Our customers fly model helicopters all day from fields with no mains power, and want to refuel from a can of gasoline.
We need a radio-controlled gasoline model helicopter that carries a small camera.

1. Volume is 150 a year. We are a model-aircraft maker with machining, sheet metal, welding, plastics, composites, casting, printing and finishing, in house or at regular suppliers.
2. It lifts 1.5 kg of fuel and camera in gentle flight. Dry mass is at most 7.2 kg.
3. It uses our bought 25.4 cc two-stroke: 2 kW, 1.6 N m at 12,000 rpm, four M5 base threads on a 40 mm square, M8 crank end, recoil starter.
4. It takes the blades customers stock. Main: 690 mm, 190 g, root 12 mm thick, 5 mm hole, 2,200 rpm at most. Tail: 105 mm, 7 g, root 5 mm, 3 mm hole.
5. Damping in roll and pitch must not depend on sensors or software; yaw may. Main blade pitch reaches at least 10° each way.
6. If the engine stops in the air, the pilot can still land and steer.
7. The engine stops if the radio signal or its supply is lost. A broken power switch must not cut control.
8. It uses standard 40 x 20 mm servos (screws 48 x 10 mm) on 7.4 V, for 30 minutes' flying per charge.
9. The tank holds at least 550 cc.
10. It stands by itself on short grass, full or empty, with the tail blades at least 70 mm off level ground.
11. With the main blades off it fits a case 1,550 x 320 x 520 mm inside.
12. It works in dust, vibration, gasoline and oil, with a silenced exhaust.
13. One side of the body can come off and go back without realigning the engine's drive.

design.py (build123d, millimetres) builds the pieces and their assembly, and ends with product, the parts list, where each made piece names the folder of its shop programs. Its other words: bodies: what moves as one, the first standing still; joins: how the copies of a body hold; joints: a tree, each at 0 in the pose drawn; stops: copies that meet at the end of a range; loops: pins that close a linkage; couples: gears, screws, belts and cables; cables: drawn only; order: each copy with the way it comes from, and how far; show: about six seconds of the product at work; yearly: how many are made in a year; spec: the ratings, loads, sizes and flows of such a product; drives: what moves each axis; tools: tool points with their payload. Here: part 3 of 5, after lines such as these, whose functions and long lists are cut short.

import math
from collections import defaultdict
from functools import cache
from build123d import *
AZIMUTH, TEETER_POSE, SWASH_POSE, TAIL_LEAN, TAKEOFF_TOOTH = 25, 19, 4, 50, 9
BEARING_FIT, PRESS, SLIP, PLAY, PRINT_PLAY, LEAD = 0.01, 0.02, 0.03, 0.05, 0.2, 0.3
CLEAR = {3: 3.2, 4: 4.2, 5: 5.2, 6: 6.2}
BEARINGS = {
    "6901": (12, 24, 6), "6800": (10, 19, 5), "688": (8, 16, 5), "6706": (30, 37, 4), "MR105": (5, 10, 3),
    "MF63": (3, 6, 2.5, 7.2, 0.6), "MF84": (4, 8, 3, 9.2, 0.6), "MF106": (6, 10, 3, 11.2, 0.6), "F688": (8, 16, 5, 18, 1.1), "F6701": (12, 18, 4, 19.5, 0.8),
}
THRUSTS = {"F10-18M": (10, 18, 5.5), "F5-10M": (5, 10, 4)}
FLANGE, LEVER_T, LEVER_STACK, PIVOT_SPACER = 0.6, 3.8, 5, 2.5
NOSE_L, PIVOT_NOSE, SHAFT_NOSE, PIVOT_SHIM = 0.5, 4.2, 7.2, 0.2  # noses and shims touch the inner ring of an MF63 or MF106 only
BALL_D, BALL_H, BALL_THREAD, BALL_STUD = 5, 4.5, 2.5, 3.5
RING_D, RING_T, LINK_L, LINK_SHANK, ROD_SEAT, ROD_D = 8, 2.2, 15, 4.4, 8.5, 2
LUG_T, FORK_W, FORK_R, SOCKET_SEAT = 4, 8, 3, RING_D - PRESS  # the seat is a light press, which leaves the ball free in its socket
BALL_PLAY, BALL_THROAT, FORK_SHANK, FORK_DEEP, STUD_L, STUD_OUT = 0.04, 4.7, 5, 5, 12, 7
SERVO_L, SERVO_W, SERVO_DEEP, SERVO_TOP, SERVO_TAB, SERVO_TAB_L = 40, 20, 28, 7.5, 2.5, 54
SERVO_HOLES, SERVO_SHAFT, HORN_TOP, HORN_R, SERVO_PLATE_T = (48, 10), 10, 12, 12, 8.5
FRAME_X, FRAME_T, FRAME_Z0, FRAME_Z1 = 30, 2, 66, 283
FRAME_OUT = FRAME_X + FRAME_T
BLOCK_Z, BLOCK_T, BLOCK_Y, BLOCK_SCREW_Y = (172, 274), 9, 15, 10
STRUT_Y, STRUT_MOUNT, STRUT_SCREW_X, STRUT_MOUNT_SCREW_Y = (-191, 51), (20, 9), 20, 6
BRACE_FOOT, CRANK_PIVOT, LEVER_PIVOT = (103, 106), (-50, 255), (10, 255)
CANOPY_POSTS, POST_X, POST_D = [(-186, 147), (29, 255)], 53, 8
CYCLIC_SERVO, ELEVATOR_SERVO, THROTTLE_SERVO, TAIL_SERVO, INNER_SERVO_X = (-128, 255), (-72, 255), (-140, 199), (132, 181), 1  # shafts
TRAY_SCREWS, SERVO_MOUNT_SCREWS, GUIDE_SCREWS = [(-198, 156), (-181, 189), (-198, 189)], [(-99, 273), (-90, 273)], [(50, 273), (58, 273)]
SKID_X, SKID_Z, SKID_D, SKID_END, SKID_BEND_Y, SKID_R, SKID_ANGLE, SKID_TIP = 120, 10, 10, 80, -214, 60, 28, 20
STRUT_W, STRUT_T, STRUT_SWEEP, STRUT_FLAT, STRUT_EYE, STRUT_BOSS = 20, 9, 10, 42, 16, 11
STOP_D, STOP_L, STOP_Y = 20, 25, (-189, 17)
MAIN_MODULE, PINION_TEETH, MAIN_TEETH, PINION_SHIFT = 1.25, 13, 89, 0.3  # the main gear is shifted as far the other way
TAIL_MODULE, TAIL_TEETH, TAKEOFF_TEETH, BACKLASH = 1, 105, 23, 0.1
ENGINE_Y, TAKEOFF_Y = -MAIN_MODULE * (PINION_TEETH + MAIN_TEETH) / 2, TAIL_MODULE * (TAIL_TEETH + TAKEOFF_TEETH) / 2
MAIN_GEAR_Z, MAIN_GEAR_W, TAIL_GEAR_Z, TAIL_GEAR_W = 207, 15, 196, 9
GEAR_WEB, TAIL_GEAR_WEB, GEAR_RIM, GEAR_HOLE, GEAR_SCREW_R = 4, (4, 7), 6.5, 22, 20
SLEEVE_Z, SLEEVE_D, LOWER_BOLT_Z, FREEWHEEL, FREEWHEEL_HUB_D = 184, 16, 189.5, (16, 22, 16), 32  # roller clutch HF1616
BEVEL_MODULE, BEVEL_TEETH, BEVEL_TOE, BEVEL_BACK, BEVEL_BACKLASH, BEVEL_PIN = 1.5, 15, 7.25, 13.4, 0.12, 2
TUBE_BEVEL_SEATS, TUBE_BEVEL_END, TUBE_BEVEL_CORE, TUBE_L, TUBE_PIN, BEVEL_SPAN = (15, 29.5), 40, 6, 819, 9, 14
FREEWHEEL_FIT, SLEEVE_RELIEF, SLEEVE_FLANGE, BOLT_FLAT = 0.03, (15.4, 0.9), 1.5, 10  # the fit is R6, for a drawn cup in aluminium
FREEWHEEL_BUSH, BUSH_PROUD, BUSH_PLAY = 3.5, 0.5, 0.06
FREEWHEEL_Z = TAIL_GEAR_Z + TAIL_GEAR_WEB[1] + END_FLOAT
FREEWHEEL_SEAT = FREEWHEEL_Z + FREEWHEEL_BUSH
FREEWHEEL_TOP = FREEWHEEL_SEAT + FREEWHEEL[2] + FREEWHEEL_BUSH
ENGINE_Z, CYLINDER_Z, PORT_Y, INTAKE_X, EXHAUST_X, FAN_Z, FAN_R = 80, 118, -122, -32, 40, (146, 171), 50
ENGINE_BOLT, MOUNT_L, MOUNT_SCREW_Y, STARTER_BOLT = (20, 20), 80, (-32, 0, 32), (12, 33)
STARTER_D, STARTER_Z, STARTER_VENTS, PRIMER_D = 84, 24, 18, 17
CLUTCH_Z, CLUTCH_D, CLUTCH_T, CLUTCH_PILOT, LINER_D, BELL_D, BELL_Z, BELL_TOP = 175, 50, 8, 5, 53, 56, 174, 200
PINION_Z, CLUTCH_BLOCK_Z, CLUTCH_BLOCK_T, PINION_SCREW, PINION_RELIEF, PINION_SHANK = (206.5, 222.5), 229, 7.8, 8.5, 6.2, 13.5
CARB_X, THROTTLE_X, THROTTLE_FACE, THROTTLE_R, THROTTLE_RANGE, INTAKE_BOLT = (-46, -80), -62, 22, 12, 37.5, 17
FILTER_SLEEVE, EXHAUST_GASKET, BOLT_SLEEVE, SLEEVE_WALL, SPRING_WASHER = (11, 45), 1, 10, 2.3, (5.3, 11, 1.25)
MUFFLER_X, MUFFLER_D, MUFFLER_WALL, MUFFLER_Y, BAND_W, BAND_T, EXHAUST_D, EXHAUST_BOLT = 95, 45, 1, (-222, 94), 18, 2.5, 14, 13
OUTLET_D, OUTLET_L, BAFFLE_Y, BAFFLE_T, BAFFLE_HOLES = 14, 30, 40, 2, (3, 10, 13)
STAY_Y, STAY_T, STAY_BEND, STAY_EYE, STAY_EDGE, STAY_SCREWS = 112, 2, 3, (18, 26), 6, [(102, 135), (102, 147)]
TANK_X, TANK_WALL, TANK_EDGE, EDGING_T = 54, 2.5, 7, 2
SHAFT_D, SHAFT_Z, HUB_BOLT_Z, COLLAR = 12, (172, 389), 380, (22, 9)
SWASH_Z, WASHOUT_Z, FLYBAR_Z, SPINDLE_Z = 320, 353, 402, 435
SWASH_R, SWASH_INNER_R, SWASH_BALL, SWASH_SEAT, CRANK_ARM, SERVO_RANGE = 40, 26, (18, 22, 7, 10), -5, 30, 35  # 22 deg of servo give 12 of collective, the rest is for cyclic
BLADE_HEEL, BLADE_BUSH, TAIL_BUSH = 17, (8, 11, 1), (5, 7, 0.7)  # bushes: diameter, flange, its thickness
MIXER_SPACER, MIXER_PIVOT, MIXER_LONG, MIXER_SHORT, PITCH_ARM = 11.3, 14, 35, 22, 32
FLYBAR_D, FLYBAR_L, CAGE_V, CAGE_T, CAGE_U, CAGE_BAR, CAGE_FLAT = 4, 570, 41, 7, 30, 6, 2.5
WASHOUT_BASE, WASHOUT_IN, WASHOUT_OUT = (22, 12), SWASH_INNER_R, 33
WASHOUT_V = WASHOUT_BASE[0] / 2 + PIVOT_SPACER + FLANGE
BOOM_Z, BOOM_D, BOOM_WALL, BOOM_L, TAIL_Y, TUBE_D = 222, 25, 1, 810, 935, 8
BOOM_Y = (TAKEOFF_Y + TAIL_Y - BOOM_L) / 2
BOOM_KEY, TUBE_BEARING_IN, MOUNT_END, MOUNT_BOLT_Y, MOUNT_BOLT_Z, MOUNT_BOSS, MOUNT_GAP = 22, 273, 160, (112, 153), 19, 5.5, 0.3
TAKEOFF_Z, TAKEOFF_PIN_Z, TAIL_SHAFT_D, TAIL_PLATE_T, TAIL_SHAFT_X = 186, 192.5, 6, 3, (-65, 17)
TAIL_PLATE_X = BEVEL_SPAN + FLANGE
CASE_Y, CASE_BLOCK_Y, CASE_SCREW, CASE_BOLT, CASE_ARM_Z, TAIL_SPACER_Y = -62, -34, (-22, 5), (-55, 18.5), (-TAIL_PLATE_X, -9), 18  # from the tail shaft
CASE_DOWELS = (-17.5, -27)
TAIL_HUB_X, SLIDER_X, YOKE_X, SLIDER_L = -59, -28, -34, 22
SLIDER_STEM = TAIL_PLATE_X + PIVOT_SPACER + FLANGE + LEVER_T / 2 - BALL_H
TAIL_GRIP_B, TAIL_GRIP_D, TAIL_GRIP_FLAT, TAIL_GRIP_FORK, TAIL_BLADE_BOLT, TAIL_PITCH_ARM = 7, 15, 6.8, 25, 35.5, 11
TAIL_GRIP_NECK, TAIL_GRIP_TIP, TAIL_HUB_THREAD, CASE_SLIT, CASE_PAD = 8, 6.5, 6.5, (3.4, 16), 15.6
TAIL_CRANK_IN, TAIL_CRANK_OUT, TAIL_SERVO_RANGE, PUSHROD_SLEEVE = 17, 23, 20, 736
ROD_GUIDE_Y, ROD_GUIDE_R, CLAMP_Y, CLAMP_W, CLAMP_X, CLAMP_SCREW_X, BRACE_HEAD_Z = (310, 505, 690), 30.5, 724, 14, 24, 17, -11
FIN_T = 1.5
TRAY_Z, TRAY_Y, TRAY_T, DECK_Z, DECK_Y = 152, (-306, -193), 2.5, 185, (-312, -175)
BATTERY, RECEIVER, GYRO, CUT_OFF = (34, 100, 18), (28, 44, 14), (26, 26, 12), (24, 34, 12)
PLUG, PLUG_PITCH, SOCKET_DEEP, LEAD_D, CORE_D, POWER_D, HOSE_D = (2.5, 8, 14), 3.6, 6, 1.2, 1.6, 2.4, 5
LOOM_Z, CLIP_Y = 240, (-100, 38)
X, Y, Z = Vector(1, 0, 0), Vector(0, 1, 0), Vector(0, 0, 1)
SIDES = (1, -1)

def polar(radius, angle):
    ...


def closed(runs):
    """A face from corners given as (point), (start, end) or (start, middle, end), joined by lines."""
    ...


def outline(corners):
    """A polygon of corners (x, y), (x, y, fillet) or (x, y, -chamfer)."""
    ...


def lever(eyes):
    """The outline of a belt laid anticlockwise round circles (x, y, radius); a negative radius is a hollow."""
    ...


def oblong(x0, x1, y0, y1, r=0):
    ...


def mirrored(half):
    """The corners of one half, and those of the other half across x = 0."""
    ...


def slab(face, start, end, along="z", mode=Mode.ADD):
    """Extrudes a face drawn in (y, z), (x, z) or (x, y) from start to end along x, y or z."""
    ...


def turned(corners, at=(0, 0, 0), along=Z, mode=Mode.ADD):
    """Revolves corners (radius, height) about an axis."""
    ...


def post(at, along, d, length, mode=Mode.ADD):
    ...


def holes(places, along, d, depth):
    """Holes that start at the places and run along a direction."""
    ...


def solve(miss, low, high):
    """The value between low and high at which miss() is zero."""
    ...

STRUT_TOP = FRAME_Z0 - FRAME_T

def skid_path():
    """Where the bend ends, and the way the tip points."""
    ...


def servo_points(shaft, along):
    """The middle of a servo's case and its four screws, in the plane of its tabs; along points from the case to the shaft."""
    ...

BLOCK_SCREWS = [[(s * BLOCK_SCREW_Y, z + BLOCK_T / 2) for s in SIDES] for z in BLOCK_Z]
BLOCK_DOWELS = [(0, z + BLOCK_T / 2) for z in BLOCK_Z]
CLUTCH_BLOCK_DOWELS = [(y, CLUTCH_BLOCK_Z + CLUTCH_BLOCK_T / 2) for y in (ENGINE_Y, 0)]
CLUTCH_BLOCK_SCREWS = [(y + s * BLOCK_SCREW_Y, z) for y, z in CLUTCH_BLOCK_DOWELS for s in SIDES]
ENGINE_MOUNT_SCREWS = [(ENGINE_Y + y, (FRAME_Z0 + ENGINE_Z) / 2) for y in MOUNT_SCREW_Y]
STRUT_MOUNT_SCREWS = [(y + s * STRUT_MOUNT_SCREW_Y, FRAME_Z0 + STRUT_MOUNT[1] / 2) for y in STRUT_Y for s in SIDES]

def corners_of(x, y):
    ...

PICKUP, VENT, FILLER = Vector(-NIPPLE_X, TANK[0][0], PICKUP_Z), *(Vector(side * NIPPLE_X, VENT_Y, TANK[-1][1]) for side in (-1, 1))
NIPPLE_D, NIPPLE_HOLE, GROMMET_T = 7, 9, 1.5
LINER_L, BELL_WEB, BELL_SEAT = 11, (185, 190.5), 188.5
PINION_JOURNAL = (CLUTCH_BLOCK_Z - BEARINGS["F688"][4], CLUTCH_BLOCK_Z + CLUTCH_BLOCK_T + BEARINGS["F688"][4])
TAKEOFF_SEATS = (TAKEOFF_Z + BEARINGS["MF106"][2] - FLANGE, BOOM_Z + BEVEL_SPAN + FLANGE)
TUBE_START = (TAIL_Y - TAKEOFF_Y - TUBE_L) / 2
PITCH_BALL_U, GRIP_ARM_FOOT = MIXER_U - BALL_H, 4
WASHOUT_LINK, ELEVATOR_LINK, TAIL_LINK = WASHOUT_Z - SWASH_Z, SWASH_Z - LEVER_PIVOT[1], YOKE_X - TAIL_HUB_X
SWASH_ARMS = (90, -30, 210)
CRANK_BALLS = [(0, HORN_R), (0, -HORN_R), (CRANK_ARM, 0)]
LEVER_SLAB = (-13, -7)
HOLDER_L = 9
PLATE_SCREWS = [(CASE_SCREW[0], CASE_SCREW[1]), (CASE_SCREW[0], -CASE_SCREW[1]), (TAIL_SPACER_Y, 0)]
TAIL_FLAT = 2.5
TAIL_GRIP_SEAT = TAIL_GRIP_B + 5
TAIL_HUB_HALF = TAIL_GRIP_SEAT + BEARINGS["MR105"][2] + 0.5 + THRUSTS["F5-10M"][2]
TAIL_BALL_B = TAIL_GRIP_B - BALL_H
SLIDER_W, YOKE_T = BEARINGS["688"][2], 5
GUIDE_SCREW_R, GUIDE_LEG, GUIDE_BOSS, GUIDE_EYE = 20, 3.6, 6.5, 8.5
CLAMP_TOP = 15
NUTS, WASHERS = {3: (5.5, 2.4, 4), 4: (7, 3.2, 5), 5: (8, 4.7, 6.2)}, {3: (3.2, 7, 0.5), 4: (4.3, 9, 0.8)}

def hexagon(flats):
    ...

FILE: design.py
def make_thrust_race(size, shaft):
    """The shaft washer, or the housing washer with the caged balls."""
    bore, outside, width = THRUSTS[size]
    split = 0.68 * width
    with BuildPart() as part:
        low, high, inside, rim = (split, width, bore, outside - 0.4) if shaft else (0, split - PLAY, bore + 0.2, outside - 0.04)
        turned([(inside / 2, low), (rim / 2, low), (rim / 2, high), (inside / 2, high)])
    return part.part


def make_swash_ball():
    ball, _, _, width = SWASH_BALL
    edge = math.sqrt(ball ** 2 - width ** 2) / 2
    with BuildPart() as part:
        revolve(Plane.XZ * closed([(Vector(edge, -width / 2), Vector(ball / 2, 0), Vector(edge, width / 2)), (Vector(SHAFT_D / 2, width / 2), Vector(SHAFT_D / 2, -width / 2))]), Axis.Z)
    return part.part


def make_swash_race():
    ball, outside, width, _ = SWASH_BALL
    r = (ball + 0.08) / 2
    edge = math.sqrt(r * r - width * width / 4)
    with BuildPart() as part:
        revolve(Plane.XZ * closed([(Vector(edge, -width / 2), Vector(r, 0), Vector(edge, width / 2)), (Vector(outside / 2, width / 2), Vector(outside / 2, -width / 2))]), Axis.Z)
    return part.part


def link_ball(pin):
    r, neck = BALL_D / 2, BALL_THREAD / 2
    tip = 1.5 if pin else math.sqrt(r * r - 1.8 ** 2)
    below, above = BALL_H - math.sqrt(r * r - neck * neck), BALL_H + math.sqrt(r * r - tip * tip)
    end = BALL_H + pin if pin else above
    points = [(0, -BALL_STUD), (neck, -BALL_STUD), (neck, 0), (2.2, 0), (2.2, 1), (neck, 1)]
    with BuildPart() as part:
        revolve(Plane.XZ * closed([*[(Vector(p),) for p in points], (Vector(neck, below), Vector(r, BALL_H), Vector(tip, above)), (Vector(tip, end),), (Vector(0, end),)]), Axis.Z)
        slab(hexagon(1.5), end - 1.5, end, mode=Mode.SUBTRACT)
    return part.part


def socket_ring():
    """The eye that snaps over a link ball on the origin, with a lead-in at each lip."""
    r, half, lip = (BALL_D + BALL_PLAY) / 2, RING_T / 2, BALL_THROAT / 2
    depth = math.sqrt(r * r - lip * lip)
    mouth = lip + half - depth
    revolve(Plane.XZ * closed([(Vector(mouth, -half), Vector(RING_D / 2, -half)), (Vector(RING_D / 2, half), Vector(mouth, half)), (Vector(lip, depth), Vector(r, 0), Vector(lip, -depth))]), Axis.Z)


def make_ball_link():
    with BuildPart() as part:
        turned([(0, 5), (1.1, 5), (LINK_SHANK / 2, 7.5), (LINK_SHANK / 2, LINK_L), (0, LINK_L)], along=X)
        slab(outline([(3, -2), (7, -1.3), (7, 1.3), (3, 2)]), -RING_T / 2 + 0.1, RING_T / 2 - 0.1)
        socket_ring()
        holes([(LINK_L, 0, 0)], -X, ROD_D, LINK_L - ROD_SEAT + 1)
    return part.part


def make_ball_socket():
    with BuildPart() as part:
        socket_ring()
    return part.part


def make_servo_case():
    """Its origin is on the shaft, under the tabs."""
    (middle, _), tabs = servo_points((0, 0), (1, 0))
    with BuildPart() as part:
        slab(oblong(middle - SERVO_L / 2, middle + SERVO_L / 2, -SERVO_W / 2, SERVO_W / 2, 1.5), -SERVO_DEEP, SERVO_TOP - 1)
        slab(oblong(middle - SERVO_TAB_L / 2, middle + SERVO_TAB_L / 2, -9, 9, 1.5), 0, SERVO_TAB)
        post((0, 0, 0), Z, 14, SERVO_TOP)
        holes([(0, 0, SERVO_TOP)], -Z, 6.1, 8)
        holes([(*tab, 0) for tab in tabs], Z, CLEAR[3], SERVO_TAB)
    return part.part


def make_servo_output():
    with BuildPart() as part:
        post((0, 0, SERVO_TOP - 7.9), Z, 6, HORN_TOP - SERVO_TOP + 8.9)
        slab(lever([(0, HORN_R, 3.2), (0, 0, 5), (0, -HORN_R, 3.2), (0, 0, 5)]), HORN_TOP - LEVER_T, HORN_TOP)
        holes([(0, s * HORN_R, HORN_TOP) for s in SIDES], -Z, BALL_THREAD, LEVER_T)
    return part.part


PORT, PLUG_Y = PORT_Y - ENGINE_Y, (-96, -114)
ENGINE_THREADS = [*[((x, y, ENGINE_Z), Z) for x, y in corners_of(*ENGINE_BOLT)], *[((INTAKE_X, PORT, CYLINDER_Z + s * INTAKE_BOLT), X) for s in SIDES], *[((EXHAUST_X, PORT, CYLINDER_Z + s * EXHAUST_BOLT), -X) for s in SIDES]]


def make_engine():
    """About the crank's axis, cylinder toward -y."""
    with BuildPart() as part:
        slab(oblong(-27, 27, -27, 27, 7), ENGINE_Z, ENGINE_Z + 13)
        turned([(0, ENGINE_Z), (24, ENGINE_Z), (24, 96), (28, 100), (28, 136), (22, FAN_Z[0]), (0, FAN_Z[0])])
        post((0, -20, CYLINDER_Z), -Y, 42, -PLUG_Y[0] - 20)
        for y in range(-34, -92, -7):
            slab(oblong(-29, 29, CYLINDER_Z - 26, CYLINDER_Z + 26, 8), y - 2, y, "y")
        slab(oblong(PORT - 11, PORT + 11, CYLINDER_Z - 22, CYLINDER_Z + 22, 5), INTAKE_X, 0, "x")
        slab(oblong(PORT - 10, PORT + 10, CYLINDER_Z - 19, CYLINDER_Z + 19, 5), 0, EXHAUST_X, "x")
        slab(Pos(0, CYLINDER_Z) * hexagon(16), PLUG_Y[0] - 6, PLUG_Y[0], "y")
        post((0, PLUG_Y[0], CYLINDER_Z), -Y, 10, PLUG_Y[0] - PLUG_Y[1])
        holes([(0, 0, ENGINE_Z)], Z, 12.1, FAN_Z[0] - ENGINE_Z)
        holes([(INTAKE_X, PORT, CYLINDER_Z)], X, EXHAUST_D, EXHAUST_X - INTAKE_X)
        for at, along in ENGINE_THREADS:
            holes([at], along, 5, 12)
    return part.part


def make_exhaust_gasket():
    with BuildPart() as part:
        slab(oblong(-19, 19, -10, 10, 5), 0, EXHAUST_GASKET)
        holes([(0, 0, 0)], Z, EXHAUST_D, EXHAUST_GASKET)
        holes([(s * EXHAUST_BOLT, 0, 0) for s in SIDES], Z, CLEAR[5], EXHAUST_GASKET)
    return part.part


def make_outlet_grommet():
    """Its groove takes the stay, which stands on z = 0."""
    bore, groove = (OUTLET_D - 0.4) / 2, STAY_EYE[0] / 2
    with BuildPart() as part:
        turned([(bore, -2), (groove + 2, -2, 1), (groove + 2, 0), (groove, 0), (groove, STAY_T), (groove + 2, STAY_T), (groove + 2, STAY_T + 2, 1), (bore, STAY_T + 2)])
    return part.part


def make_fan_cover():
    with BuildPart() as part:
        slab(lever([(0, 0, FAN_R), (-21, -93, 8), (21, -93, 8)]), *FAN_Z)
        fillet(part.faces().sort_by(Axis.Z)[-1].edges(), 4)
        slab(oblong(-29, 29, CYLINDER_Z + 13, FAN_Z[0], 0), -101, -97, "y")
        holes([(0, 0, FAN_Z[0])], Z, 12.1, FAN_Z[1] - FAN_Z[0])
        holes([(*polar(35, 30 * k), FAN_Z[1]) for k in range(12)], -Z, 9, 4)
    return part.part


def make_crankshaft():
    with BuildPart() as part:
        turned([(0, 54), (11, 54), (11, ENGINE_Z - 0.2), (6, ENGINE_Z - 0.2), (6, FAN_Z[1] + 0.2), (14, FAN_Z[1] + 0.2), (14, CLUTCH_Z), (4, CLUTCH_Z), (4, CLUTCH_Z + CLUTCH_T, -0.6), (0, CLUTCH_Z + CLUTCH_T)])
    return part.part


def make_plug_cap():
    with BuildPart() as part:
        turned([(4.9, 0), (8, 0), (8, 26, 4), (0, 26), (0, 11), (4.9, 11)])
    return part.part


STARTER_FOOT = 4


def make_starter():
    r = STARTER_D / 2
    with BuildPart() as part:
        turned([(0, STARTER_Z), (r - 11, STARTER_Z, 4), (r - 6, STARTER_Z + 18), (r, STARTER_Z + 28, 4), (r, STRUT_TOP), (14, STRUT_TOP), (14, 52), (0, 52)])
        for k in range(STARTER_VENTS):
            slab(Rot(0, 0, 360 / STARTER_VENTS * (k + 0.5)) * oblong(r - 17, r, -1.5, 1.5), STARTER_Z, STARTER_Z + 12, mode=Mode.SUBTRACT)
        post((-25, 0, 42), -X, 10, 40)
        slab(oblong(-22, 22, 36, 48, 5), -76, -64, "x")
        bolts = [(x, y, STRUT_TOP) for x, y in corners_of(*STARTER_BOLT)]
        holes(bolts, -Z, 4.3, STARTER_FOOT)
        holes([(x, y, z - STARTER_FOOT) for x, y, z in bolts], -Z, 9, 40)
    return part.part


def intake_holes(start, end):
    holes([(start, 0, 0)], X, EXHAUST_D, end - start)
    holes([(start, 0, s * INTAKE_BOLT) for s in SIDES], X, CLEAR[5], end - start)


def make_insulator():
    """Keeps the cylinder's heat from the carburettor."""
    with BuildPart() as part:
        slab(oblong(-11, 11, -22, 22, 6), CARB_X[0], INTAKE_X, "x")
        intake_holes(CARB_X[0], INTAKE_X)
    return part.part


def make_carburettor():
    """About the intake's axis."""
    inner, outer = CARB_X
    with BuildPart() as part:
        slab(oblong(-17, 17, -22, 22, 4), outer, inner, "x")
        post((THROTTLE_X, 0, -22), -Z, 28, 6)
        post((THROTTLE_X, 17, -12), Y, 4, 8)
        slab(oblong(THROTTLE_X - 14, THROTTLE_X + 14, -15, 15, 3), 22, 24)  # the pump's cover, with its screws and the primer bulb
        for x, y in corners_of(10.5, 11.5):
            turned([(0, 0), (2.7, 0), (2.7, 1.8, 1), (0, 1.8)], (THROTTLE_X + x, y, 24))
        turned([(0, 0), (PRIMER_D / 2, 0), (PRIMER_D / 2, 9, 7), (0, 9)], (THROTTLE_X, 0, 24))
        intake_holes(outer, inner)
        holes([(THROTTLE_X, -17, 0)], Y, 5.1, 34)
    return part.part


def make_throttle():
    """Spindle along z from the lever's outer face."""
    with BuildPart() as part:
        post((0, 0, 0), -Z, 5, THROTTLE_FACE + 16)
        slab(lever([(THROTTLE_R, 0, 3), (0, 0, 4.5)]), -LEVER_T, 0)
        holes([(THROTTLE_R, 0, 0)], -Z, BALL_THREAD, LEVER_T)
    return part.part


def make_tank_grommet():
    """Squeezed between the tank's wall and a nipple."""
    bore, r = (NIPPLE_D - 0.3) / 2, (NIPPLE_HOLE + 0.3) / 2
    with BuildPart() as part:
        turned([(bore, GROMMET_T), (6, GROMMET_T), (6, 0), (r, 0), (r, -TANK_WALL - 1, -0.5), (bore, -TANK_WALL - 1)])
    return part.part


def make_filler_cap():
    with BuildPart() as part:
        turned([(1.7, 0), (3.5, 0), (3.5, 11, 1.5), (0, 11), (0, 9), (1.7, 9)])
    return part.part


def tank_fitting(pickup):
    plug = NIPPLE_D / 2
    inside = [(2.5, -6), (2.5, -pickup + 16), (3.3, -pickup + 15), (3.3, -pickup), (1, -pickup)] if pickup else [(1, -6)]
    with BuildPart() as part:
        turned([(1, 11), (2, 11, -0.4), (2, 3), (5, 3), (5, 0), (plug, 0), (plug, -5), (plug - 0.5, -6), *inside])
    return part.part


PLUG_X = [(k - 2.5) * PLUG_PITCH for k in range(6)]
GYRO_PLUG_X = [-2 * PLUG_PITCH, 2 * PLUG_PITCH]


def radio_box(size, sockets=()):
    """Sockets for servo plugs stand in a row in the end that faces -y."""
    width, length, height = size
    with BuildPart() as part:
        slab(oblong(-width / 2, width / 2, -length / 2, length / 2, 2), 0, height)
        chamfer(part.faces().sort_by(Axis.Z)[-1].edges(), 1)
        for x in sockets:
            slab(Pos(x, height / 2) * plug_section(), -length / 2, SOCKET_DEEP - length / 2, "y", Mode.SUBTRACT)
    return part.part


def plug_section():
    """Two bevelled corners key it."""
    a, b = PLUG[0] / 2, PLUG[1] / 2
    return outline([(-a, -b), (a, -b, -0.8), (a, b, -0.8), (-a, b)])


def make_servo_plug():
    with BuildPart() as part:
        slab(plug_section(), SOCKET_DEEP - PLUG[2], SOCKET_DEEP, "y")
    return part.part


def make_cable_clip():
    """Stuck on by its foot, which lies on z = 0; the leads run along y."""
    with BuildPart() as part:
        slab(oblong(-4, 4, -6, 6, 1), 0, 1)
        slab(oblong(-3.5, 3.5, 0, 11, 1) - oblong(-2.5, 2.5, 1, 10, 0.5), -2, 2, "y")
    return part.part


def make_battery_strap():
    top = TRAY_Z + BATTERY[2]
    loop = lambda t: outline(mirrored([(20 + t, TRAY_Z - TRAY_T - t), (20 + t, TRAY_Z + t / 4), (BATTERY[0] / 2 + t, top + t)]))
    with BuildPart() as part:
        slab(loop(1) - loop(0), -7, 7, "y")
    return part.part


def make_rocker_switch():
    with BuildPart() as part:
        slab(oblong(-9.5, 9.5, -6.35, 6.35, 0.6), -11, 0)
        slab(oblong(-10.5, 10.5, -7.5, 7.5), 0, 2)
        slab(outline([(-8.3, 2), (8.3, 2), (8.3, 5.1), (-8.3, 3)]), -5, 5, "y")
        for side in SIDES:
            slab(oblong(side * 3.5 - 0.4, side * 3.5 + 0.4, -2.4, 2.4), -17.1, -11)
    return part.part


# ---------------------------------------------------------------- where each copy stands, in the order of assembly

# Every screw that goes into metal gets threadlocker; "glue" on a bearing is retaining compound.
places, bodies, joins, joints, loops, order = defaultdict(list), defaultdict(list, frame=[]), [], [], [], []
ROD_LENGTHS, ORIGIN = {}, Location()


def at(origin, z=Z, x=None):
    return Location(Plane(Vector(origin), x_dir=x, z_dir=z))


def spot(place, x=0, y=0, z=0):
    return (place * Pos(x, y, z)).position


def way(place, direction=Z):
    return spot(place, *direction) - place.position


def listed(vector):
    return [round(v, 5) for v in vector]


def copy(piece, place, body="frame"):
    places[piece].append(place)
    bodies[body].append(name := f"{piece}-{len(places[piece])}")
    return name


def step(steps, names, come=None, travel=40, **more):
    steps.append({"put": names, **({"from": listed(come), "travel": travel} if come is not None else {}), **more})


def fit(steps, piece, place, body="frame", come=None, travel=40, join=None, **more):
    """One copy, put on in a step of its own."""
    step(steps, [name := copy(piece, place, body)], come, travel, **more)
    if join:
        joins.append([name, *join])
    return name


def aside(steps, name):
    """The steps of a group that is built aside."""
    steps.append({"group": name, "steps": []})
    return steps[-1]["steps"]


def screws(steps, piece, points, out, body="frame", travel=None):
    names = [copy(piece, at(point, out), body) for point in points]
    step(steps, names, out, travel or float(piece.split()[-1].partition("x")[2] or 6) + 2)
    return names


def bolted(steps, bolt, nut, point, out, grip_length, body="frame", aside_by=None):
    """A bolt and its nut, which comes from the side where there is no room behind it."""
    screws(steps, bolt, [point], out, body)
    way_in = {"path": [listed(out * -10), listed(aside_by)]} if aside_by else {"come": -out, "travel": 8}
    fit(steps, nut, at(Vector(point) - out * grip_length, -out), body, **way_in)


def bearing(steps, size, place, inner_body, outer_body, housing=None, come=None, shaft=None, travel=12, hold="press", path=None):
    inner, outer = copy(f"Bearing {size} inner", place, inner_body), copy(f"Bearing {size} outer", place, outer_body)
    if path:
        step(steps, [inner, outer], path=path)
    else:
        step(steps, [inner, outer], way(place) if come is None else come, travel)
    joins.extend([ring, mate, hold] for ring, mate in ((outer, housing), (inner, shaft)) if mate)  # on a steel shaft an inner ring is only a push fit
    return inner, outer


def joint(name, kind, on, moves, point, axis, **more):
    joints.append({"name": name, "type": kind, "on": on, "moves": moves, "at": listed(point), "axis": listed(axis), **more})


def loop(first, second, ball):
    loops.append({"between": [first, second], "type": "ball", "at": listed(ball[0]), "axis": listed(ball[1])})


def ball_at(point, out, body):
    return Vector(point) + out * BALL_H, out, body


def link_ball_on(steps, point, out, body, piece="Link ball"):
    """Screws a ball in, and gives its middle, its stud's direction and its body."""
    fit(steps, piece, at(point, out), body, out, 8)
    return ball_at(point, out, body)


def link_at(ball, toward):
    along = (toward[0] - ball[0]).normalized()
    return at(ball[0], (ball[1] - along * along.dot(ball[1])).normalized(), along)


def rod_joints(name, piece, first, second):
    ROD_LENGTHS.setdefault(piece, round((second[0] - first[0]).length - 2 * ROD_SEAT))
    joint(name, "ball", first[2], name, first[0], way(link_at(first, second)))
    loop(name, second[2], (second[0], way(link_at(second, first))))
    return at((first[0] + second[0]) / 2, way(link_at(first, second), X))


def rod(steps, name, piece, first, second, away=None, lift=4.5):
    """A threaded rod with a ball link on each end, snapped onto two balls. The nylon grips the thread, and a link can't turn while it is on its ball."""
    group, along = aside(steps, name), (second[0] - first[0]).normalized()
    fit(group, piece, rod_joints(name, piece, first, second), name)
    fit(group, "Ball link", link_at(first, second), name, -along, 8)
    fit(group, "Ball link", link_at(second, first), name, along, 8)
    off, more = way(link_at(first, second)), {}
    if first[1].dot(second[1]) < 0.99:  # the second link snaps on last, as the rod swings about the first ball
        axis, angle = along.cross(second[1]).normalized(), round(math.degrees(5 / (second[0] - first[0]).length), 1)
        off, more = off.rotate(Axis((0, 0, 0), axis), angle), {"turn": {"at": listed(first[0]), "axis": listed(axis), "angle": angle}}
    step(steps, ["@" + name], path=[listed(off * lift), listed(away or off * 30)], **more)


def pivot_screw(steps, name, screw, point, out, body):
    """Starts a group with a screw, and the shim under its head; gives the group's steps."""
    stack = aside(steps, name)
    fit(stack, screw, at(point + out * PIVOT_SHIM, out), body)
    fit(stack, "Pivot shim", at(point, out), body, -out, 22)
    return stack


def pivoted(steps, name, piece, base, on, balls, spacer=("Pivot spacer", PIVOT_SPACER), screw="Button screw M3x12", socket=0):
    """A lever on two flanged bearings, threaded on its screw with shim and spacer, and screwed to a face. balls: (x, y, 1 outside or -1 inside)."""
    out, place = way(base), base * Pos(0, 0, spacer[1] + FLANGE)
    stack = pivot_screw(steps, name + " pivot", screw, spot(base, z=spacer[1] + LEVER_STACK), out, on)
    group = aside(stack, name)
    arm = fit(group, piece, place, name)
    bearing(group, "MF63", place * Pos(0, 0, LEVER_T), on, name, arm)
    bearing(group, "MF63", place * Rot(180, 0, 0), on, name, arm)
    ends = [link_ball_on(group, spot(place, x, y, LEVER_T * (side > 0)), out * side, name) for x, y, side in balls]
    if socket:
        fit(group, "Ball socket", place * Pos(socket, 0, LEVER_T / 2), name, out, 8, (arm, "press"))
    step(stack, ["@" + name], -out, 30)
    fit(stack, spacer[0], base, on, -out, 25)
    step(steps, [f"@{name} pivot"], out, 25)
    joint(name, "hinge", on, name, spot(place, z=LEVER_T / 2), out)
    return arm, place, ends


def forked(steps, name, piece, ball, pin, pin_way, lug, lug_body, **how):
    """A fork with a ball link on its stud, from a ball to the pin in a lug."""
    along, group = (pin - ball[0]).normalized(), aside(steps, name)
    fit(group, piece, at(ball[0], along.cross(pin_way), along), name)
    screws(group, "Stud M2x12", [ball[0] + along * (LINK_L - STUD_OUT)], -along, name)
    fit(group, "Ball link", link_at(ball, [pin]), name, -along, 10)
    step(steps, ["@" + name], **how)
    fit(steps, "Pin 2x8", at(pin - pin_way * FORK_W / 2, pin_way), lug_body, pin_way, 10, (lug, "press"))
    joint(name, "hinge", lug_body, name, pin, pin_way)
    loop(name, ball[2], ball)


def dowels(steps, points, out, host):
    """Pins that are pressed into their host; the points are their outer ends."""
    for point in points:
        fit(steps, "Pin 2x6", at(point, -out), come=out, travel=8, join=(host, "press"))


drives = []


SERVOS = {"Swash servo": (0.6, 1.2, 600), "Tail servo": (0.5, 0.8, 850), "Throttle servo": (0.15, 0.3, 400)}  # N m rated and stalled, deg/s, at 7.4 V


def servo(steps, name, base, angle, span, kind="Swash servo"):
    """A servo, its screws and the joint of its horn; gives the horn's place."""
    out, horn = way(base), base * Rot(0, 0, angle)
    parts = [copy(kind + " case", base), copy(kind + " output", horn, name)]
    step(steps, parts, out, 35)
    screws(steps, "Tapping screw 2.9x13" if abs(base.position.X) > FRAME_X else "Tapping screw 2.9x9.5", [spot(base, x, y, SERVO_TAB) for x, y in servo_points((0, 0), (1, 0))[1]], out)
    joint(name, "hinge", "frame", name, spot(base, z=SERVO_TOP), out, range=[round(-span - angle, 1), round(span - angle, 1)])
    drives.append({"joint": name, "by": parts, **dict(zip(("rated", "peak", "speed"), SERVOS[kind]))})
    return horn


def horn_ball(steps, horn, name, side):
    return link_ball_on(steps, spot(horn, 0, side * HORN_R, HORN_TOP), way(horn), name)


def meshed(teeth, angle, toward, follower):
    """The angle of a gear that meshes with one at this angle, lying in the direction toward."""
    return toward + 180 - (angle - toward) * teeth / follower + 180 / follower


SWASH_NOW = SWASH_Z + SWASH_POSE
CRANK_BALL_X = FRAME_OUT + PIVOT_SPACER + FLANGE + LEVER_T + BALL_H
swing = lambda pivot, radius, angle, x=0: Vector(x, *pivot) + Vector(0, *polar(radius, angle))
swash_rod = lambda angle, z: (swing(CRANK_PIVOT, CRANK_ARM, angle, CRANK_BALL_X) - Vector(*polar(SWASH_R, SWASH_ARMS[1]), z)).length
CRANK_ANGLE = solve(lambda a: swash_rod(a, SWASH_NOW) - swash_rod(0, SWASH_Z), -40, 40)

LEVER_ANGLE = solve(lambda a: (swing(LEVER_PIVOT, CRANK_ARM, a) - Vector(0, SWASH_R, SWASH_NOW)).length - ELEVATOR_LINK, -40, 40)
washout_height = lambda a, z: z + math.sqrt(WASHOUT_LINK ** 2 - (WASHOUT_IN - polar(WASHOUT_IN, a)[0]) ** 2) - polar(WASHOUT_IN, a)[1]
flybar_rod = lambda a, z: (swing((0, washout_height(a, z)), -WASHOUT_OUT, a, WASHOUT_V - BALL_H) - Vector(0, -CAGE_U - CAGE_FLAT - BALL_H, FLYBAR_Z)).length
WASHOUT_ANGLE = solve(lambda a: flybar_rod(a, SWASH_NOW) - flybar_rod(0, SWASH_Z), -30, 30)
mixer_pivot = lambda teeter: tuple(swing((0, FLYBAR_Z), -MIXER_PIVOT, teeter))[1:]
mixer_rod = lambda a, teeter, z: (swing(mixer_pivot(teeter), MIXER_LONG, a, PITCH_BALL_U) - Vector(0, SWASH_INNER_R, z)).length
MIXER_ANGLES = [solve(lambda a: mixer_rod(a, s * TEETER_POSE, SWASH_NOW) - mixer_rod(0, 0, SWASH_Z), -45, 45) for s in SIDES]
pitch_rod = lambda a, mixer, teeter: (swing((0, SPINDLE_Z), -PITCH_ARM, a) - swing(mixer_pivot(teeter), -MIXER_SHORT, mixer)).length
GRIP_ANGLES = [solve(lambda a: pitch_rod(a, m, s * TEETER_POSE) - pitch_rod(0, 0, 0), -45, 45) for s, m in zip(SIDES, MIXER_ANGLES)]

ROTOR, ENGINE = Rot(0, 0, AZIMUTH), Pos(0, ENGINE_Y, 0)
HALVES = (ROTOR, ROTOR * Rot(0, 0, 180))
TAKEOFF_ANGLE = meshed(TAIL_TEETH, AZIMUTH, 90, TAKEOFF_TEETH) + TAKEOFF_TOOTH * 360 / TAKEOFF_TEETH
BEVEL_STEP = 360 / BEVEL_TEETH
TUBE_ANGLE = 90 - TAKEOFF_ANGLE + BEVEL_STEP / 2
TAIL_ANGLE = -90 - TAIL_LEAN + (TUBE_ANGLE + BEVEL_STEP / 2 + TAIL_LEAN + BEVEL_STEP / 2) % BEVEL_STEP - BEVEL_STEP / 2

FRAME_SCREW = "Button screw M3x8"
NAMES = {1: "left", -1: "right"}


def frame_screws(steps, side, points, piece=FRAME_SCREW):
    screws(steps, piece, [(side * FRAME_OUT, y, z) for y, z in points], X * side)


def side_frame(steps, side):
    """A frame with its tank edging, cross shaft bearing and canopy posts."""
    frame = fit(steps, "Side frame", Pos(FRAME_X if side > 0 else -FRAME_OUT, 0, 0))
    edging = fit(steps, "Tank edging " + NAMES[side], Pos(side * FRAME_X, 0, 0), come=X * -side, travel=10)
    bearing(steps, "MF63", at((side * FRAME_X, *LEVER_PIVOT), X * -side), "elevator lever", "frame", frame)
    for y, z in CANOPY_POSTS:
        fit(steps, "Canopy post", at((side * FRAME_OUT, y, z), X * side), come=X * side)
        screws(steps, FRAME_SCREW, [(side * FRAME_X, y, z)], X * -side)
    return frame, edging


def cable_clips(steps, side, frame):
    for y in CLIP_Y:
        fit(steps, "Cable clip", at((side * FRAME_X, y, LOOM_Z), X * -side, Z), come=X * -side, travel=70, join=(frame, "glue"))


def between_frames(piece, place, points, screw=FRAME_SCREW):
    name = fit(order, piece, place, come=X, travel=70)
    frame_screws(order, -1, points, screw)
    return name


def frame_dowels(steps, side, points, block):
    dowels(steps, [(side * FRAME_OUT, y, z) for y, z in points], X * side, block)


def bellcrank(side):
    """Gives its three balls."""
    base = at((side * FRAME_OUT, *CRANK_PIVOT), X * side, Y) * Rot(0, 0, side * CRANK_ANGLE)
    return pivoted(order, NAMES[side] + " bellcrank", "Bellcrank", base, "frame", [(*b, 1) for b in CRANK_BALLS], screw="Button screw M3x16")[2]


# Right frame, bearing blocks and engine
right_frame, right_edging = side_frame(order, -1)
main_rings = []
for k, z in enumerate(BLOCK_Z):
    group = aside(order, f"bearing block {k + 1}")
    block = fit(group, "Bearing block", Pos(0, 0, z))
    main_rings.append(bearing(group, "6901", Pos(0, 0, z + BLOCK_T - BEARINGS["6901"][2]), "rotor", "frame", block)[0])
    for side in SIDES:
        frame_dowels(group, side, [BLOCK_DOWELS[k]], block)
    step(order, [f"@bearing block {k + 1}"], X, 70)
    frame_screws(order, -1, BLOCK_SCREWS[k])
for k, y in enumerate(STRUT_Y):
    between_frames("Strut mount", Pos(0, y, FRAME_Z0), STRUT_MOUNT_SCREWS[2 * k:2 * k + 2])

group = aside(order, "engine")
engine, fan_cover, crankshaft = copy("Engine", ENGINE), copy("Fan cover", ENGINE), copy("Crankshaft", ENGINE, "crank")
step(group, [engine, fan_cover, crankshaft])
clutch = fit(group, "Clutch", ENGINE * Pos(0, 0, CLUTCH_Z), "crank", Z, 15)
fit(group, "Plug cap", at(spot(ENGINE, 0, PLUG_Y[1] + 11, CYLINDER_Z), -Y), come=-Y, travel=20, join=(engine, "press"))
fit(group, "Engine mount", ENGINE * Pos(0, 0, FRAME_Z0), come=-Z)
screws(group, "Cap screw M5x16", [spot(ENGINE, x, y, FRAME_Z0 + 6) for x, y in corners_of(*ENGINE_BOLT)], -Z)
step(order, ["@engine"], X, 100)
frame_screws(order, -1, ENGINE_MOUNT_SCREWS)
joint("crank", "hinge", "frame", "crank", spot(ENGINE, z=CYLINDER_Z), Z)

group = aside(order, "clutch bell")
pinion = fit(group, "Pinion", ENGINE * Rot(0, 0, meshed(MAIN_TEETH, 0, -90, PINION_TEETH)), "bell")
bell = fit(group, "Clutch bell", ENGINE, "bell", -Z, 14)
liner = fit(group, "Clutch liner", ENGINE * Pos(0, 0, BELL_Z), "bell", -Z, 15, (bell, "glue"))
bearing(group, "F6701", at(spot(ENGINE, z=BELL_WEB[0]), -Z), "crank", "bell", bell)
inner_group = aside(group, "clutch block")
block = fit(inner_group, "Clutch block", Pos(0, 0, CLUTCH_BLOCK_Z))
main_rings.append(bearing(inner_group, "6901", Pos(0, 0, CLUTCH_BLOCK_Z), "rotor", "frame", block, -Z)[0])
frame_dowels(inner_group, 1, CLUTCH_BLOCK_DOWELS, block)
bearing(inner_group, "F688", at(spot(ENGINE, z=CLUTCH_BLOCK_Z), -Z), "bell", "frame", block)
bearing(inner_group, "F688", at(spot(ENGINE, z=CLUTCH_BLOCK_Z + CLUTCH_BLOCK_T)), "bell", "frame", block)
step(group, ["@clutch block"], Z, 15)
screws(group, "Washer M4", [spot(ENGINE, z=PINION_JOURNAL[1])], Z, "bell")
screws(group, "Button screw M4x8", [spot(ENGINE, z=PINION_JOURNAL[1] + WASHERS[4][2])], Z, "bell")
step(order, ["@clutch bell"], path=[[0, 0, 14.2], [70, 0, 0]])
frame_dowels(order, -1, CLUTCH_BLOCK_DOWELS, block)
frame_screws(order, -1, CLUTCH_BLOCK_SCREWS)
joint("bell", "hinge", "frame", "bell", spot(ENGINE, z=CLUTCH_BLOCK_Z + 4), Z)

# Elevator servo and lever
group = aside(order, "elevator servo")
fit(group, "Servo mount", ORIGIN)
horn = servo(group, "elevator servo", at((INNER_SERVO_X, *ELEVATOR_SERVO), -X, Y), -LEVER_ANGLE, SERVO_RANGE)
horn_balls = [horn_ball(group, horn, "elevator servo", -s) for s in SIDES]
step(order, ["@elevator servo"], X, 70)
frame_screws(order, -1, SERVO_MOUNT_SCREWS, "Tapping screw 2.9x9.5")
group, place = aside(order, "elevator lever"), at((0, *LEVER_PIVOT), X, Y) * Rot(0, 0, LEVER_ANGLE)
fit(group, "Cross shaft", place, "elevator lever")
elevator_lever = fit(group, "Elevator lever", place, "elevator lever", -X, 30)
screws(group, "Set screw M3x3", [spot(place, -6, 0, sum(LEVER_SLAB) / 2)], way(place, -X), "elevator lever")
lever_balls = [link_ball_on(group, spot(place, 0, s * HORN_R, LEVER_SLAB[0]), -X, "elevator lever") for s in SIDES]
step(order, ["@elevator lever"], path=[[2.8, 0, 0], [0, 7, 0], [2, 0, 0], [0, 150, 0]])
joint("elevator lever", "hinge", "frame", "elevator lever", place.position, X)
elevator_pin = spot(place, CRANK_ARM)
for k in (0, 1):
    rod(order, f"elevator rod {k + 1}", "Elevator rod", horn_balls[k], lever_balls[k], Y * 250, 7)
cable_clips(order, -1, right_frame)

# Tank, tray and left frame
tank = fit(order, "Tank", ORIGIN, come=X, travel=100, join=(right_edging, "press"))
between_frames("Radio tray", ORIGIN, TRAY_SCREWS, "Tapping screw 2.9x9.5")
fit(order, "Frame spacer", at((-FRAME_X, *CRANK_PIVOT), X), come=X, travel=70)
right_crank_balls = bellcrank(-1)
left_frame, left_edging = side_frame(group := aside(order, "left frame"), 1)
cable_clips(group, 1, left_frame)
step(order, ["@left frame"], X, 40)
joins.append([left_edging, tank, "press"])
frame_screws(order, 1, [*sum(BLOCK_SCREWS, []), *STRUT_MOUNT_SCREWS, *ENGINE_MOUNT_SCREWS, *CLUTCH_BLOCK_SCREWS])
frame_screws(order, 1, [*TRAY_SCREWS, *SERVO_MOUNT_SCREWS], "Tapping screw 2.9x9.5")
for piece, point, out, length in (("Fuel pickup", PICKUP, -Y, 72), ("Tank nipple", VENT, Z, 7), ("Tank nipple", FILLER, Z, 7)):
    grommet = fit(order, "Tank grommet", at(point, out), path=[listed(out * 5), [point.X, 0, 0]], join=(tank, "press"))
    nipple = fit(order, piece, at(point + out * GROMMET_T, out), path=[listed(out * length), [point.X, 0, 0]], join=(grommet, "press"))
fit(order, "Filler cap", Pos(FILLER + Z * (GROMMET_T + 3)), come=Z, travel=10, join=(nipple, "press"))

# Gears and main shaft
group = aside(order, "main gears")
freewheel_hub = fit(group, "Freewheel hub", ORIGIN, "main gear")
freewheel = fit(group, "Freewheel", Pos(0, 0, FREEWHEEL_SEAT), "main gear", Z, 25, (freewheel_hub, "press"))
for z, out in ((FREEWHEEL_Z, -Z), (FREEWHEEL_TOP - FREEWHEEL_BUSH, Z)):
    fit(group, "Freewheel bush", Pos(0, 0, z), "main gear", out, 10, (freewheel_hub, "press"))
main_gear = fit(group, "Main gear", Pos(0, 0, MAIN_GEAR_Z), "main gear", -Z, 15)
screws(group, FRAME_SCREW, [(*polar(GEAR_SCREW_R, 90 * k), MAIN_GEAR_Z) for k in range(4)], -Z, "main gear")
freewheel_sleeve = fit(group, "Freewheel sleeve", ROTOR, "rotor", Z, 50)
tail_gear = fit(group, "Tail drive gear", ROTOR * Pos(0, 0, TAIL_GEAR_Z), "rotor", -Z, 25)
step(order, ["@main gears"], path=[[0, 3, 0], [0, 0, -1.2], [130, 0, 0]])
main_shaft = fit(order, "Main shaft", ROTOR, "rotor", Z, 120)
bolted(order, "Shank bolt M4x27", "Locknut M4", spot(ROTOR, BOLT_FLAT, 0, LOWER_BOLT_Z), way(ROTOR, X), 2 * BOLT_FLAT, "rotor")
fit(order, "Shaft collar", ROTOR * Pos(0, 0, FRAME_Z1), "rotor", Z, 110)
for half in HALVES:
    screws(order, "Set screw M4x5", [spot(half, COLLAR[0] / 2, 0, FRAME_Z1 + (COLLAR[1] + 1) / 2)], way(half, X), "rotor")
joins += [[ring, main_shaft, "press"] for ring in main_rings]  # a push fit, so that the shaft can be drawn out
joint("main rotor", "hinge", "frame", "rotor", (0, 0, BLOCK_Z[1]), -Z)
joint("main gear", "hinge", "frame", "main gear", (0, 0, FREEWHEEL_SEAT + FREEWHEEL[2] / 2), -Z)

# Bottom plate, landing gear and starter
fit(order, "Bottom plate", Pos(0, 0, STRUT_TOP), come=-Z)
group = aside(order, "landing gear")
fit(group, "Strut", Pos(0, STRUT_Y[0], 0))
skids = [fit(group, "Skid", Pos(side * SKID_X, 0, SKID_Z), come=-Y, travel=310) for side in SIDES]
for y in STOP_Y:
    for side, skid in zip(SIDES, skids):
        fit(group, "Skid stop", at((side * SKID_X, y, SKID_Z), Y), come=Y, travel=280, join=(skid, "press"))
fit(group, "Strut", Pos(0, STRUT_Y[1], 0) * Rot(0, 0, 180), come=Y)
bend_end, tip_way = skid_path()
for side, skid in zip(SIDES, skids):
    screws(group, "Set screw M3x6", [(side * (SKID_X + STRUT_BOSS), y + s * STRUT_SWEEP, SKID_Z) for y, s in zip(STRUT_Y, (-1, 1))], X * side)
    for end, out in ((Vector(0, SKID_END, 0), Y), (bend_end + tip_way * SKID_TIP, tip_way)):
        fit(group, "Skid cap", at(end + Vector(side * SKID_X, 0, SKID_Z), out), come=out, travel=10, join=(skid, "glue"))
step(order, ["@landing gear"], -Z)
screws(order, "Cap screw M3x18", [(s * STRUT_SCREW_X, y, STRUT_TOP - STRUT_T) for s in SIDES for y in STRUT_Y], -Z)
fit(order, "Recoil starter", ENGINE, come=-Z)
screws(order, "Cap screw M4x16", [spot(ENGINE, x, y, STRUT_TOP - STARTER_FOOT) for x, y in corners_of(*STARTER_BOLT)], -Z)

# Boom, with the torque tube inside it
tail = aside(order, "tail")
boom_group = aside(tail, "boom")
boom = fit(boom_group, "Boom", at((0, BOOM_Y, BOOM_Z), Y, X))
FRONT_APEX, REAR_APEX = Vector(0, TAKEOFF_Y, BOOM_Z), Vector(0, TAIL_Y, BOOM_Z)
TUBE_X = Z.rotate(Axis.Y, TUBE_ANGLE)
group, place = aside(boom_group, "torque tube"), at(FRONT_APEX + Y * TUBE_START, Y, TUBE_X)
torque_tube = fit(group, "Torque tube", place, "torque tube")
for side, z in ((-1, TUBE_BEARING_IN), (1, TUBE_L - TUBE_BEARING_IN)):
    inner, outer = bearing(group, "688", place * Pos(0, 0, z - BEARINGS["688"][2] / 2), "torque tube", "frame", come=Y * side, shaft=torque_tube, travel=285, hold="glue")
    joins.append([fit(group, "Bearing holder", place * Pos(0, 0, z - HOLDER_L / 2), come=Y * side, travel=285, join=(outer, "press")), boom, "press"])
for z in (TUBE_PIN, TUBE_L - TUBE_PIN):
    fit(group, "Pin 2x12", at(spot(place, -6, 0, z), TUBE_X), "torque tube", TUBE_X, 15, (torque_tube, "press"))
step(boom_group, ["@torque tube"], Y, BOOM_L + 10)
joint("torque tube", "hinge", "frame", "torque tube", spot(place, z=TUBE_BEARING_IN), Y)

TAIL_CRANK = at(REAR_APEX + Vector(SLIDER_X, -TAIL_CRANK_OUT, CASE_ARM_Z[0]), -Z, Y)
TAIL_SERVO_BASE = at((INNER_SERVO_X, *TAIL_SERVO), -X, Y)
pushrod_front = ball_at(spot(TAIL_SERVO_BASE, 0, -HORN_R, HORN_TOP), -X, "tail servo")
pushrod_rear = ball_at(spot(TAIL_CRANK, 0, TAIL_CRANK_IN, PIVOT_SPACER + FLANGE + LEVER_T), -Z, "tail bellcrank")
for y in ROD_GUIDE_Y:
    eye = pushrod_front[0] + (pushrod_rear[0] - pushrod_front[0]) * ((y - TAIL_SERVO[0]) / (pushrod_rear[0].Y - TAIL_SERVO[0]))
    place = at((0, y, BOOM_Z), Y, (eye - Vector(0, y, BOOM_Z)).normalized())
    fit(boom_group, "Rod guide", place, come=Y, travel=630, join=(boom, "clamp"))
    screws(boom_group, "Tapping screw 2.2x9.5", [spot(place, GUIDE_SCREW_R, GUIDE_LEG)], way(place, Y))
place = Pos(0, CLAMP_Y, BOOM_Z)
fit(boom_group, "Brace clamp", place, come=-Z, join=(boom, "clamp"))
fit(boom_group, "Fin saddle", place, come=Z, join=(boom, "clamp"))
fit(boom_group, "Horizontal fin", place * Pos(0, 0, CLAMP_TOP), come=Z)
screws(boom_group, "Tapping screw 2.9x25", [spot(place, s * CLAMP_SCREW_X, 0, CLAMP_TOP + FRAME_T) for s in SIDES], Z)

# Tail case and tail rotor
group, place = aside(boom_group, "tail case"), at(REAR_APEX, -Y, TUBE_X)
tail_case = fit(group, "Tail case", Pos(REAR_APEX))
rings = [bearing(group, "F6701", at(REAR_APEX - Y * y, out), "torque tube", "frame", tail_case, travel=45)[0] for y, out in zip(TUBE_BEVEL_SEATS, (Y, -Y))]
rear_bevel = fit(group, "Tube bevel", place, "torque tube", Y, 30)
joins += [[ring, rear_bevel, "press"] for ring in rings] + [[tail_case, boom, "clamp"]]
for side in SIDES:
    dowels(group, [REAR_APEX + Vector(side * (TAIL_PLATE_X + TAIL_PLATE_T), y) for y in CASE_DOWELS], X * side, tail_case)
step(boom_group, ["@tail case"], Y, 50)
screws(boom_group, "Button screw M3x5", [(CASE_PAD, BOOM_Y + BOOM_L - BOOM_KEY, BOOM_Z)], X)
screws(boom_group, "Button screw M3x12", [REAR_APEX + Vector(7, *CASE_BOLT)], X)


def tail_plate(side):
    group = aside(boom_group, NAMES[side] + " tail plate")
    plate = fit(group, "Tail plate", at(REAR_APEX + X * side * TAIL_PLATE_X, X * side, Y))
    bearing(group, "MF106", at(REAR_APEX + X * side * TAIL_PLATE_X, X * -side), "tail rotor", "frame", plate)
    step(boom_group, [f"@{NAMES[side]} tail plate"], X * side, 20)


tail_plate(-1)
fit(boom_group, "Tail spacer", at(REAR_APEX + Vector(-TAIL_PLATE_X, TAIL_SPACER_Y), X), come=Y, travel=20)
screws(boom_group, FRAME_SCREW, [REAR_APEX + Vector(-TAIL_PLATE_X - TAIL_PLATE_T, y, z) for y, z in PLATE_SCREWS], -X)
group, TAIL = aside(boom_group, "tail shaft"), at(REAR_APEX, X, (-Y).rotate(Axis.X, TAIL_ANGLE))
tail_shaft = fit(group, "Tail shaft", TAIL, "tail rotor")
tail_bevel = fit(group, "Shaft bevel", TAIL, "tail rotor", X, 35)
fit(group, "Pin 2x10", at(spot(TAIL, -5, 0, BEVEL_PIN), way(TAIL, X)), "tail rotor", way(TAIL, X), 15, (tail_shaft, "press"))
step(boom_group, ["@tail shaft"], X, 85)
tail_plate(1)
fit(boom_group, "Vertical fin", at(REAR_APEX + X * (TAIL_PLATE_X + TAIL_PLATE_T), X, Y), come=X)
screws(boom_group, "Button screw M3x10", [REAR_APEX + Vector(TAIL_PLATE_X + TAIL_PLATE_T + FIN_T, y, z) for y, z in PLATE_SCREWS], X)
joint("tail rotor", "hinge", "frame", "tail rotor", REAR_APEX, X)

group = aside(boom_group, "tail slider")
slider_ring = fit(group, "Slider ring", at(spot(TAIL, z=SLIDER_X), X, -Z), "slider ring")
bearing(group, "688", TAIL * Pos(0, 0, SLIDER_X - SLIDER_W / 2), "tail slider", "slider ring", slider_ring, hold="glue")
slider_ball = link_ball_on(group, spot(TAIL, z=SLIDER_X) - Z * SLIDER_STEM, -Z, "slider ring")
sleeve = fit(group, "Slider sleeve", TAIL, "tail slider", X, 25)
yoke = fit(group, "Pitch yoke", TAIL * Pos(0, 0, YOKE_X), "tail slider", -X, 20, (sleeve, "press"))
step(boom_group, ["@tail slider"], -X, 45)
joint("tail slider", "slide", "tail rotor", "tail slider", spot(TAIL, z=SLIDER_X), X)
joint("slider ring", "hinge", "tail slider", "slider ring", spot(TAIL, z=SLIDER_X), X)
pivoted(boom_group, "tail bellcrank", "Tail bellcrank", TAIL_CRANK, "frame", [], socket=TAIL_CRANK_OUT)
loop("slider ring", "tail bellcrank", slider_ball)


def blade_grip(steps, name, piece, place, rotor, shaft, size, thrust, start, outer_seat, spacer):
    """A grip with its two ball bearings, slid onto its spindle along x, and the thrust bearing behind them."""
    out, group = way(place, X), aside(steps, name)
    barrel, along = fit(group, piece, place, name), lambda x: at(spot(place, x), out)
    bearing(group, size, along(start), rotor, name, barrel, -out, shaft)
    bearing(group, size, along(outer_seat), rotor, name, barrel, shaft=shaft, travel=55)
    step(steps, ["@" + name], out, 50)
    fit(steps, spacer[0], along(x := outer_seat + BEARINGS[size][2]), name, out, 50)
    step(steps, [copy(f"Thrust bearing {thrust} housing washer", along(x + spacer[1]), name), copy(f"Thrust bearing {thrust} shaft washer", along(x + spacer[1]), rotor)], out, 50)
    joint(name, "hinge", rotor, name, spot(place, (start + outer_seat) / 2), out)
    return group


def bolted_blade(steps, piece, bush_piece, bolt, nut, place, out, flat, flange, body):
    """A blade in the fork of a grip, between two bushes. They slip out again, so that the thrust bearing can be reached."""
    fit(steps, piece, place, body, way(place, X), 40)
    for side in SIDES:
        fit(steps, bush_piece, at(place.position + out * side * flat, out * side), body, out * side, 10)
    bolted(steps, bolt, nut, place.position + out * (flat + flange), out, 2 * (flat + flange), body, way(place, X) * 30)


TAIL_HUB = TAIL * Pos(0, 0, TAIL_HUB_X)
tail_hub = fit(boom_group, "Tail hub", TAIL_HUB, "tail rotor", -X, 20)
screws(boom_group, "Set screw M3x4", [spot(TAIL_HUB, 0, TAIL_FLAT + 4)], way(TAIL_HUB, Y), "tail rotor")
tail_halves, tail_balls = [TAIL_HUB, TAIL_HUB * Rot(0, 0, 180)], []
for k, half in enumerate(tail_halves, 1):
    group = blade_grip(boom_group, f"tail grip {k}", "Tail grip", half, "tail rotor", tail_hub, "MR105", "F5-10M", TAIL_GRIP_B, TAIL_GRIP_SEAT, ("Thrust shim", 0.5))
    tail_balls.append(link_ball_on(group, spot(half, TAIL_GRIP_B, -TAIL_PITCH_ARM), way(half, -X), f"tail grip {k}"))
    screws(boom_group, "Washer M3", [spot(half, TAIL_HUB_HALF)], way(half, X), "tail rotor", 25)
    screws(boom_group, "Cap screw M3x6", [spot(half, TAIL_HUB_HALF + WASHERS[3][2])], way(half, X), "tail rotor", 30)
for k, (half, ball) in enumerate(zip(tail_halves, tail_balls), 1):
    forked(boom_group, f"tail link {k}", "Tail link", ball, spot(half, TAIL_BALL_B, -TAIL_PITCH_ARM, TAIL_LINK), way(half, X), yoke, "tail slider",
           turn={"at": listed(ball[0]), "axis": listed(way(half, X)), "angle": 60}, path=[listed(ball[1] * 3.2), listed(way(half, -Y) * 30)])
    bolted_blade(boom_group, "Tail blade", "Tail blade bush", "Shank bolt M3x20", "Locknut M3", half * Pos(TAIL_BLADE_BOLT, 0, 0), -X, TAIL_GRIP_FLAT, TAIL_BUSH[2], f"tail grip {k}")

# Front mitre gear, tail take-off and boom mount
group, place = aside(boom_group, "tail take-off"), Pos(0, TAKEOFF_Y, 0) * Rot(0, 0, TAKEOFF_ANGLE)
housing = fit(group, "Take-off housing", ORIGIN)
shaft_rings = [bearing(group, "MF106", at(spot(place, z=z), out), "take-off", "frame", housing, path=[listed(out * 8), [0, -20, 0]])[0] for z, out in zip(TAKEOFF_SEATS, (Z, -Z))]
rings = [bearing(group, "F6701", at(FRONT_APEX + Y * y, out), "torque tube", "frame", housing, travel=30)[0] for y, out in zip(TUBE_BEVEL_SEATS, (-Y, Y))]
front_bevel = fit(group, "Tube bevel", at(FRONT_APEX, Y, TUBE_X), "torque tube", -Y, 50)
takeoff_bevel = fit(group, "Shaft bevel", place * Pos(0, 0, BOOM_Z), "take-off", -Y, 25)
takeoff_pinion = fit(group, "Take-off pinion", place, "take-off", -Y, 25)
takeoff_shaft = fit(group, "Take-off shaft", place, "take-off", Z, 60)
joins += [[ring, front_bevel, "press"] for ring in rings] + [[ring, takeoff_shaft, "press"] for ring in shaft_rings]
for piece, half_length, z in (("Pin 2x10", 5, BOOM_Z + BEVEL_PIN), ("Pin 2x12", 6, TAKEOFF_PIN_Z)):
    fit(group, piece, at(spot(place, -half_length, 0, z), way(place, X)), "take-off", way(place, X), 20, (takeoff_shaft, "press"))
step(boom_group, ["@tail take-off"], -Y, 20)
joint("take-off", "hinge", "frame", "take-off", spot(place, z=TAKEOFF_SEATS[1]), Z)
step(tail, ["@boom"])
for side in SIDES:
    fit(tail, "Boom mount " + NAMES[side], ORIGIN, come=X * side, join=(boom, "clamp"))
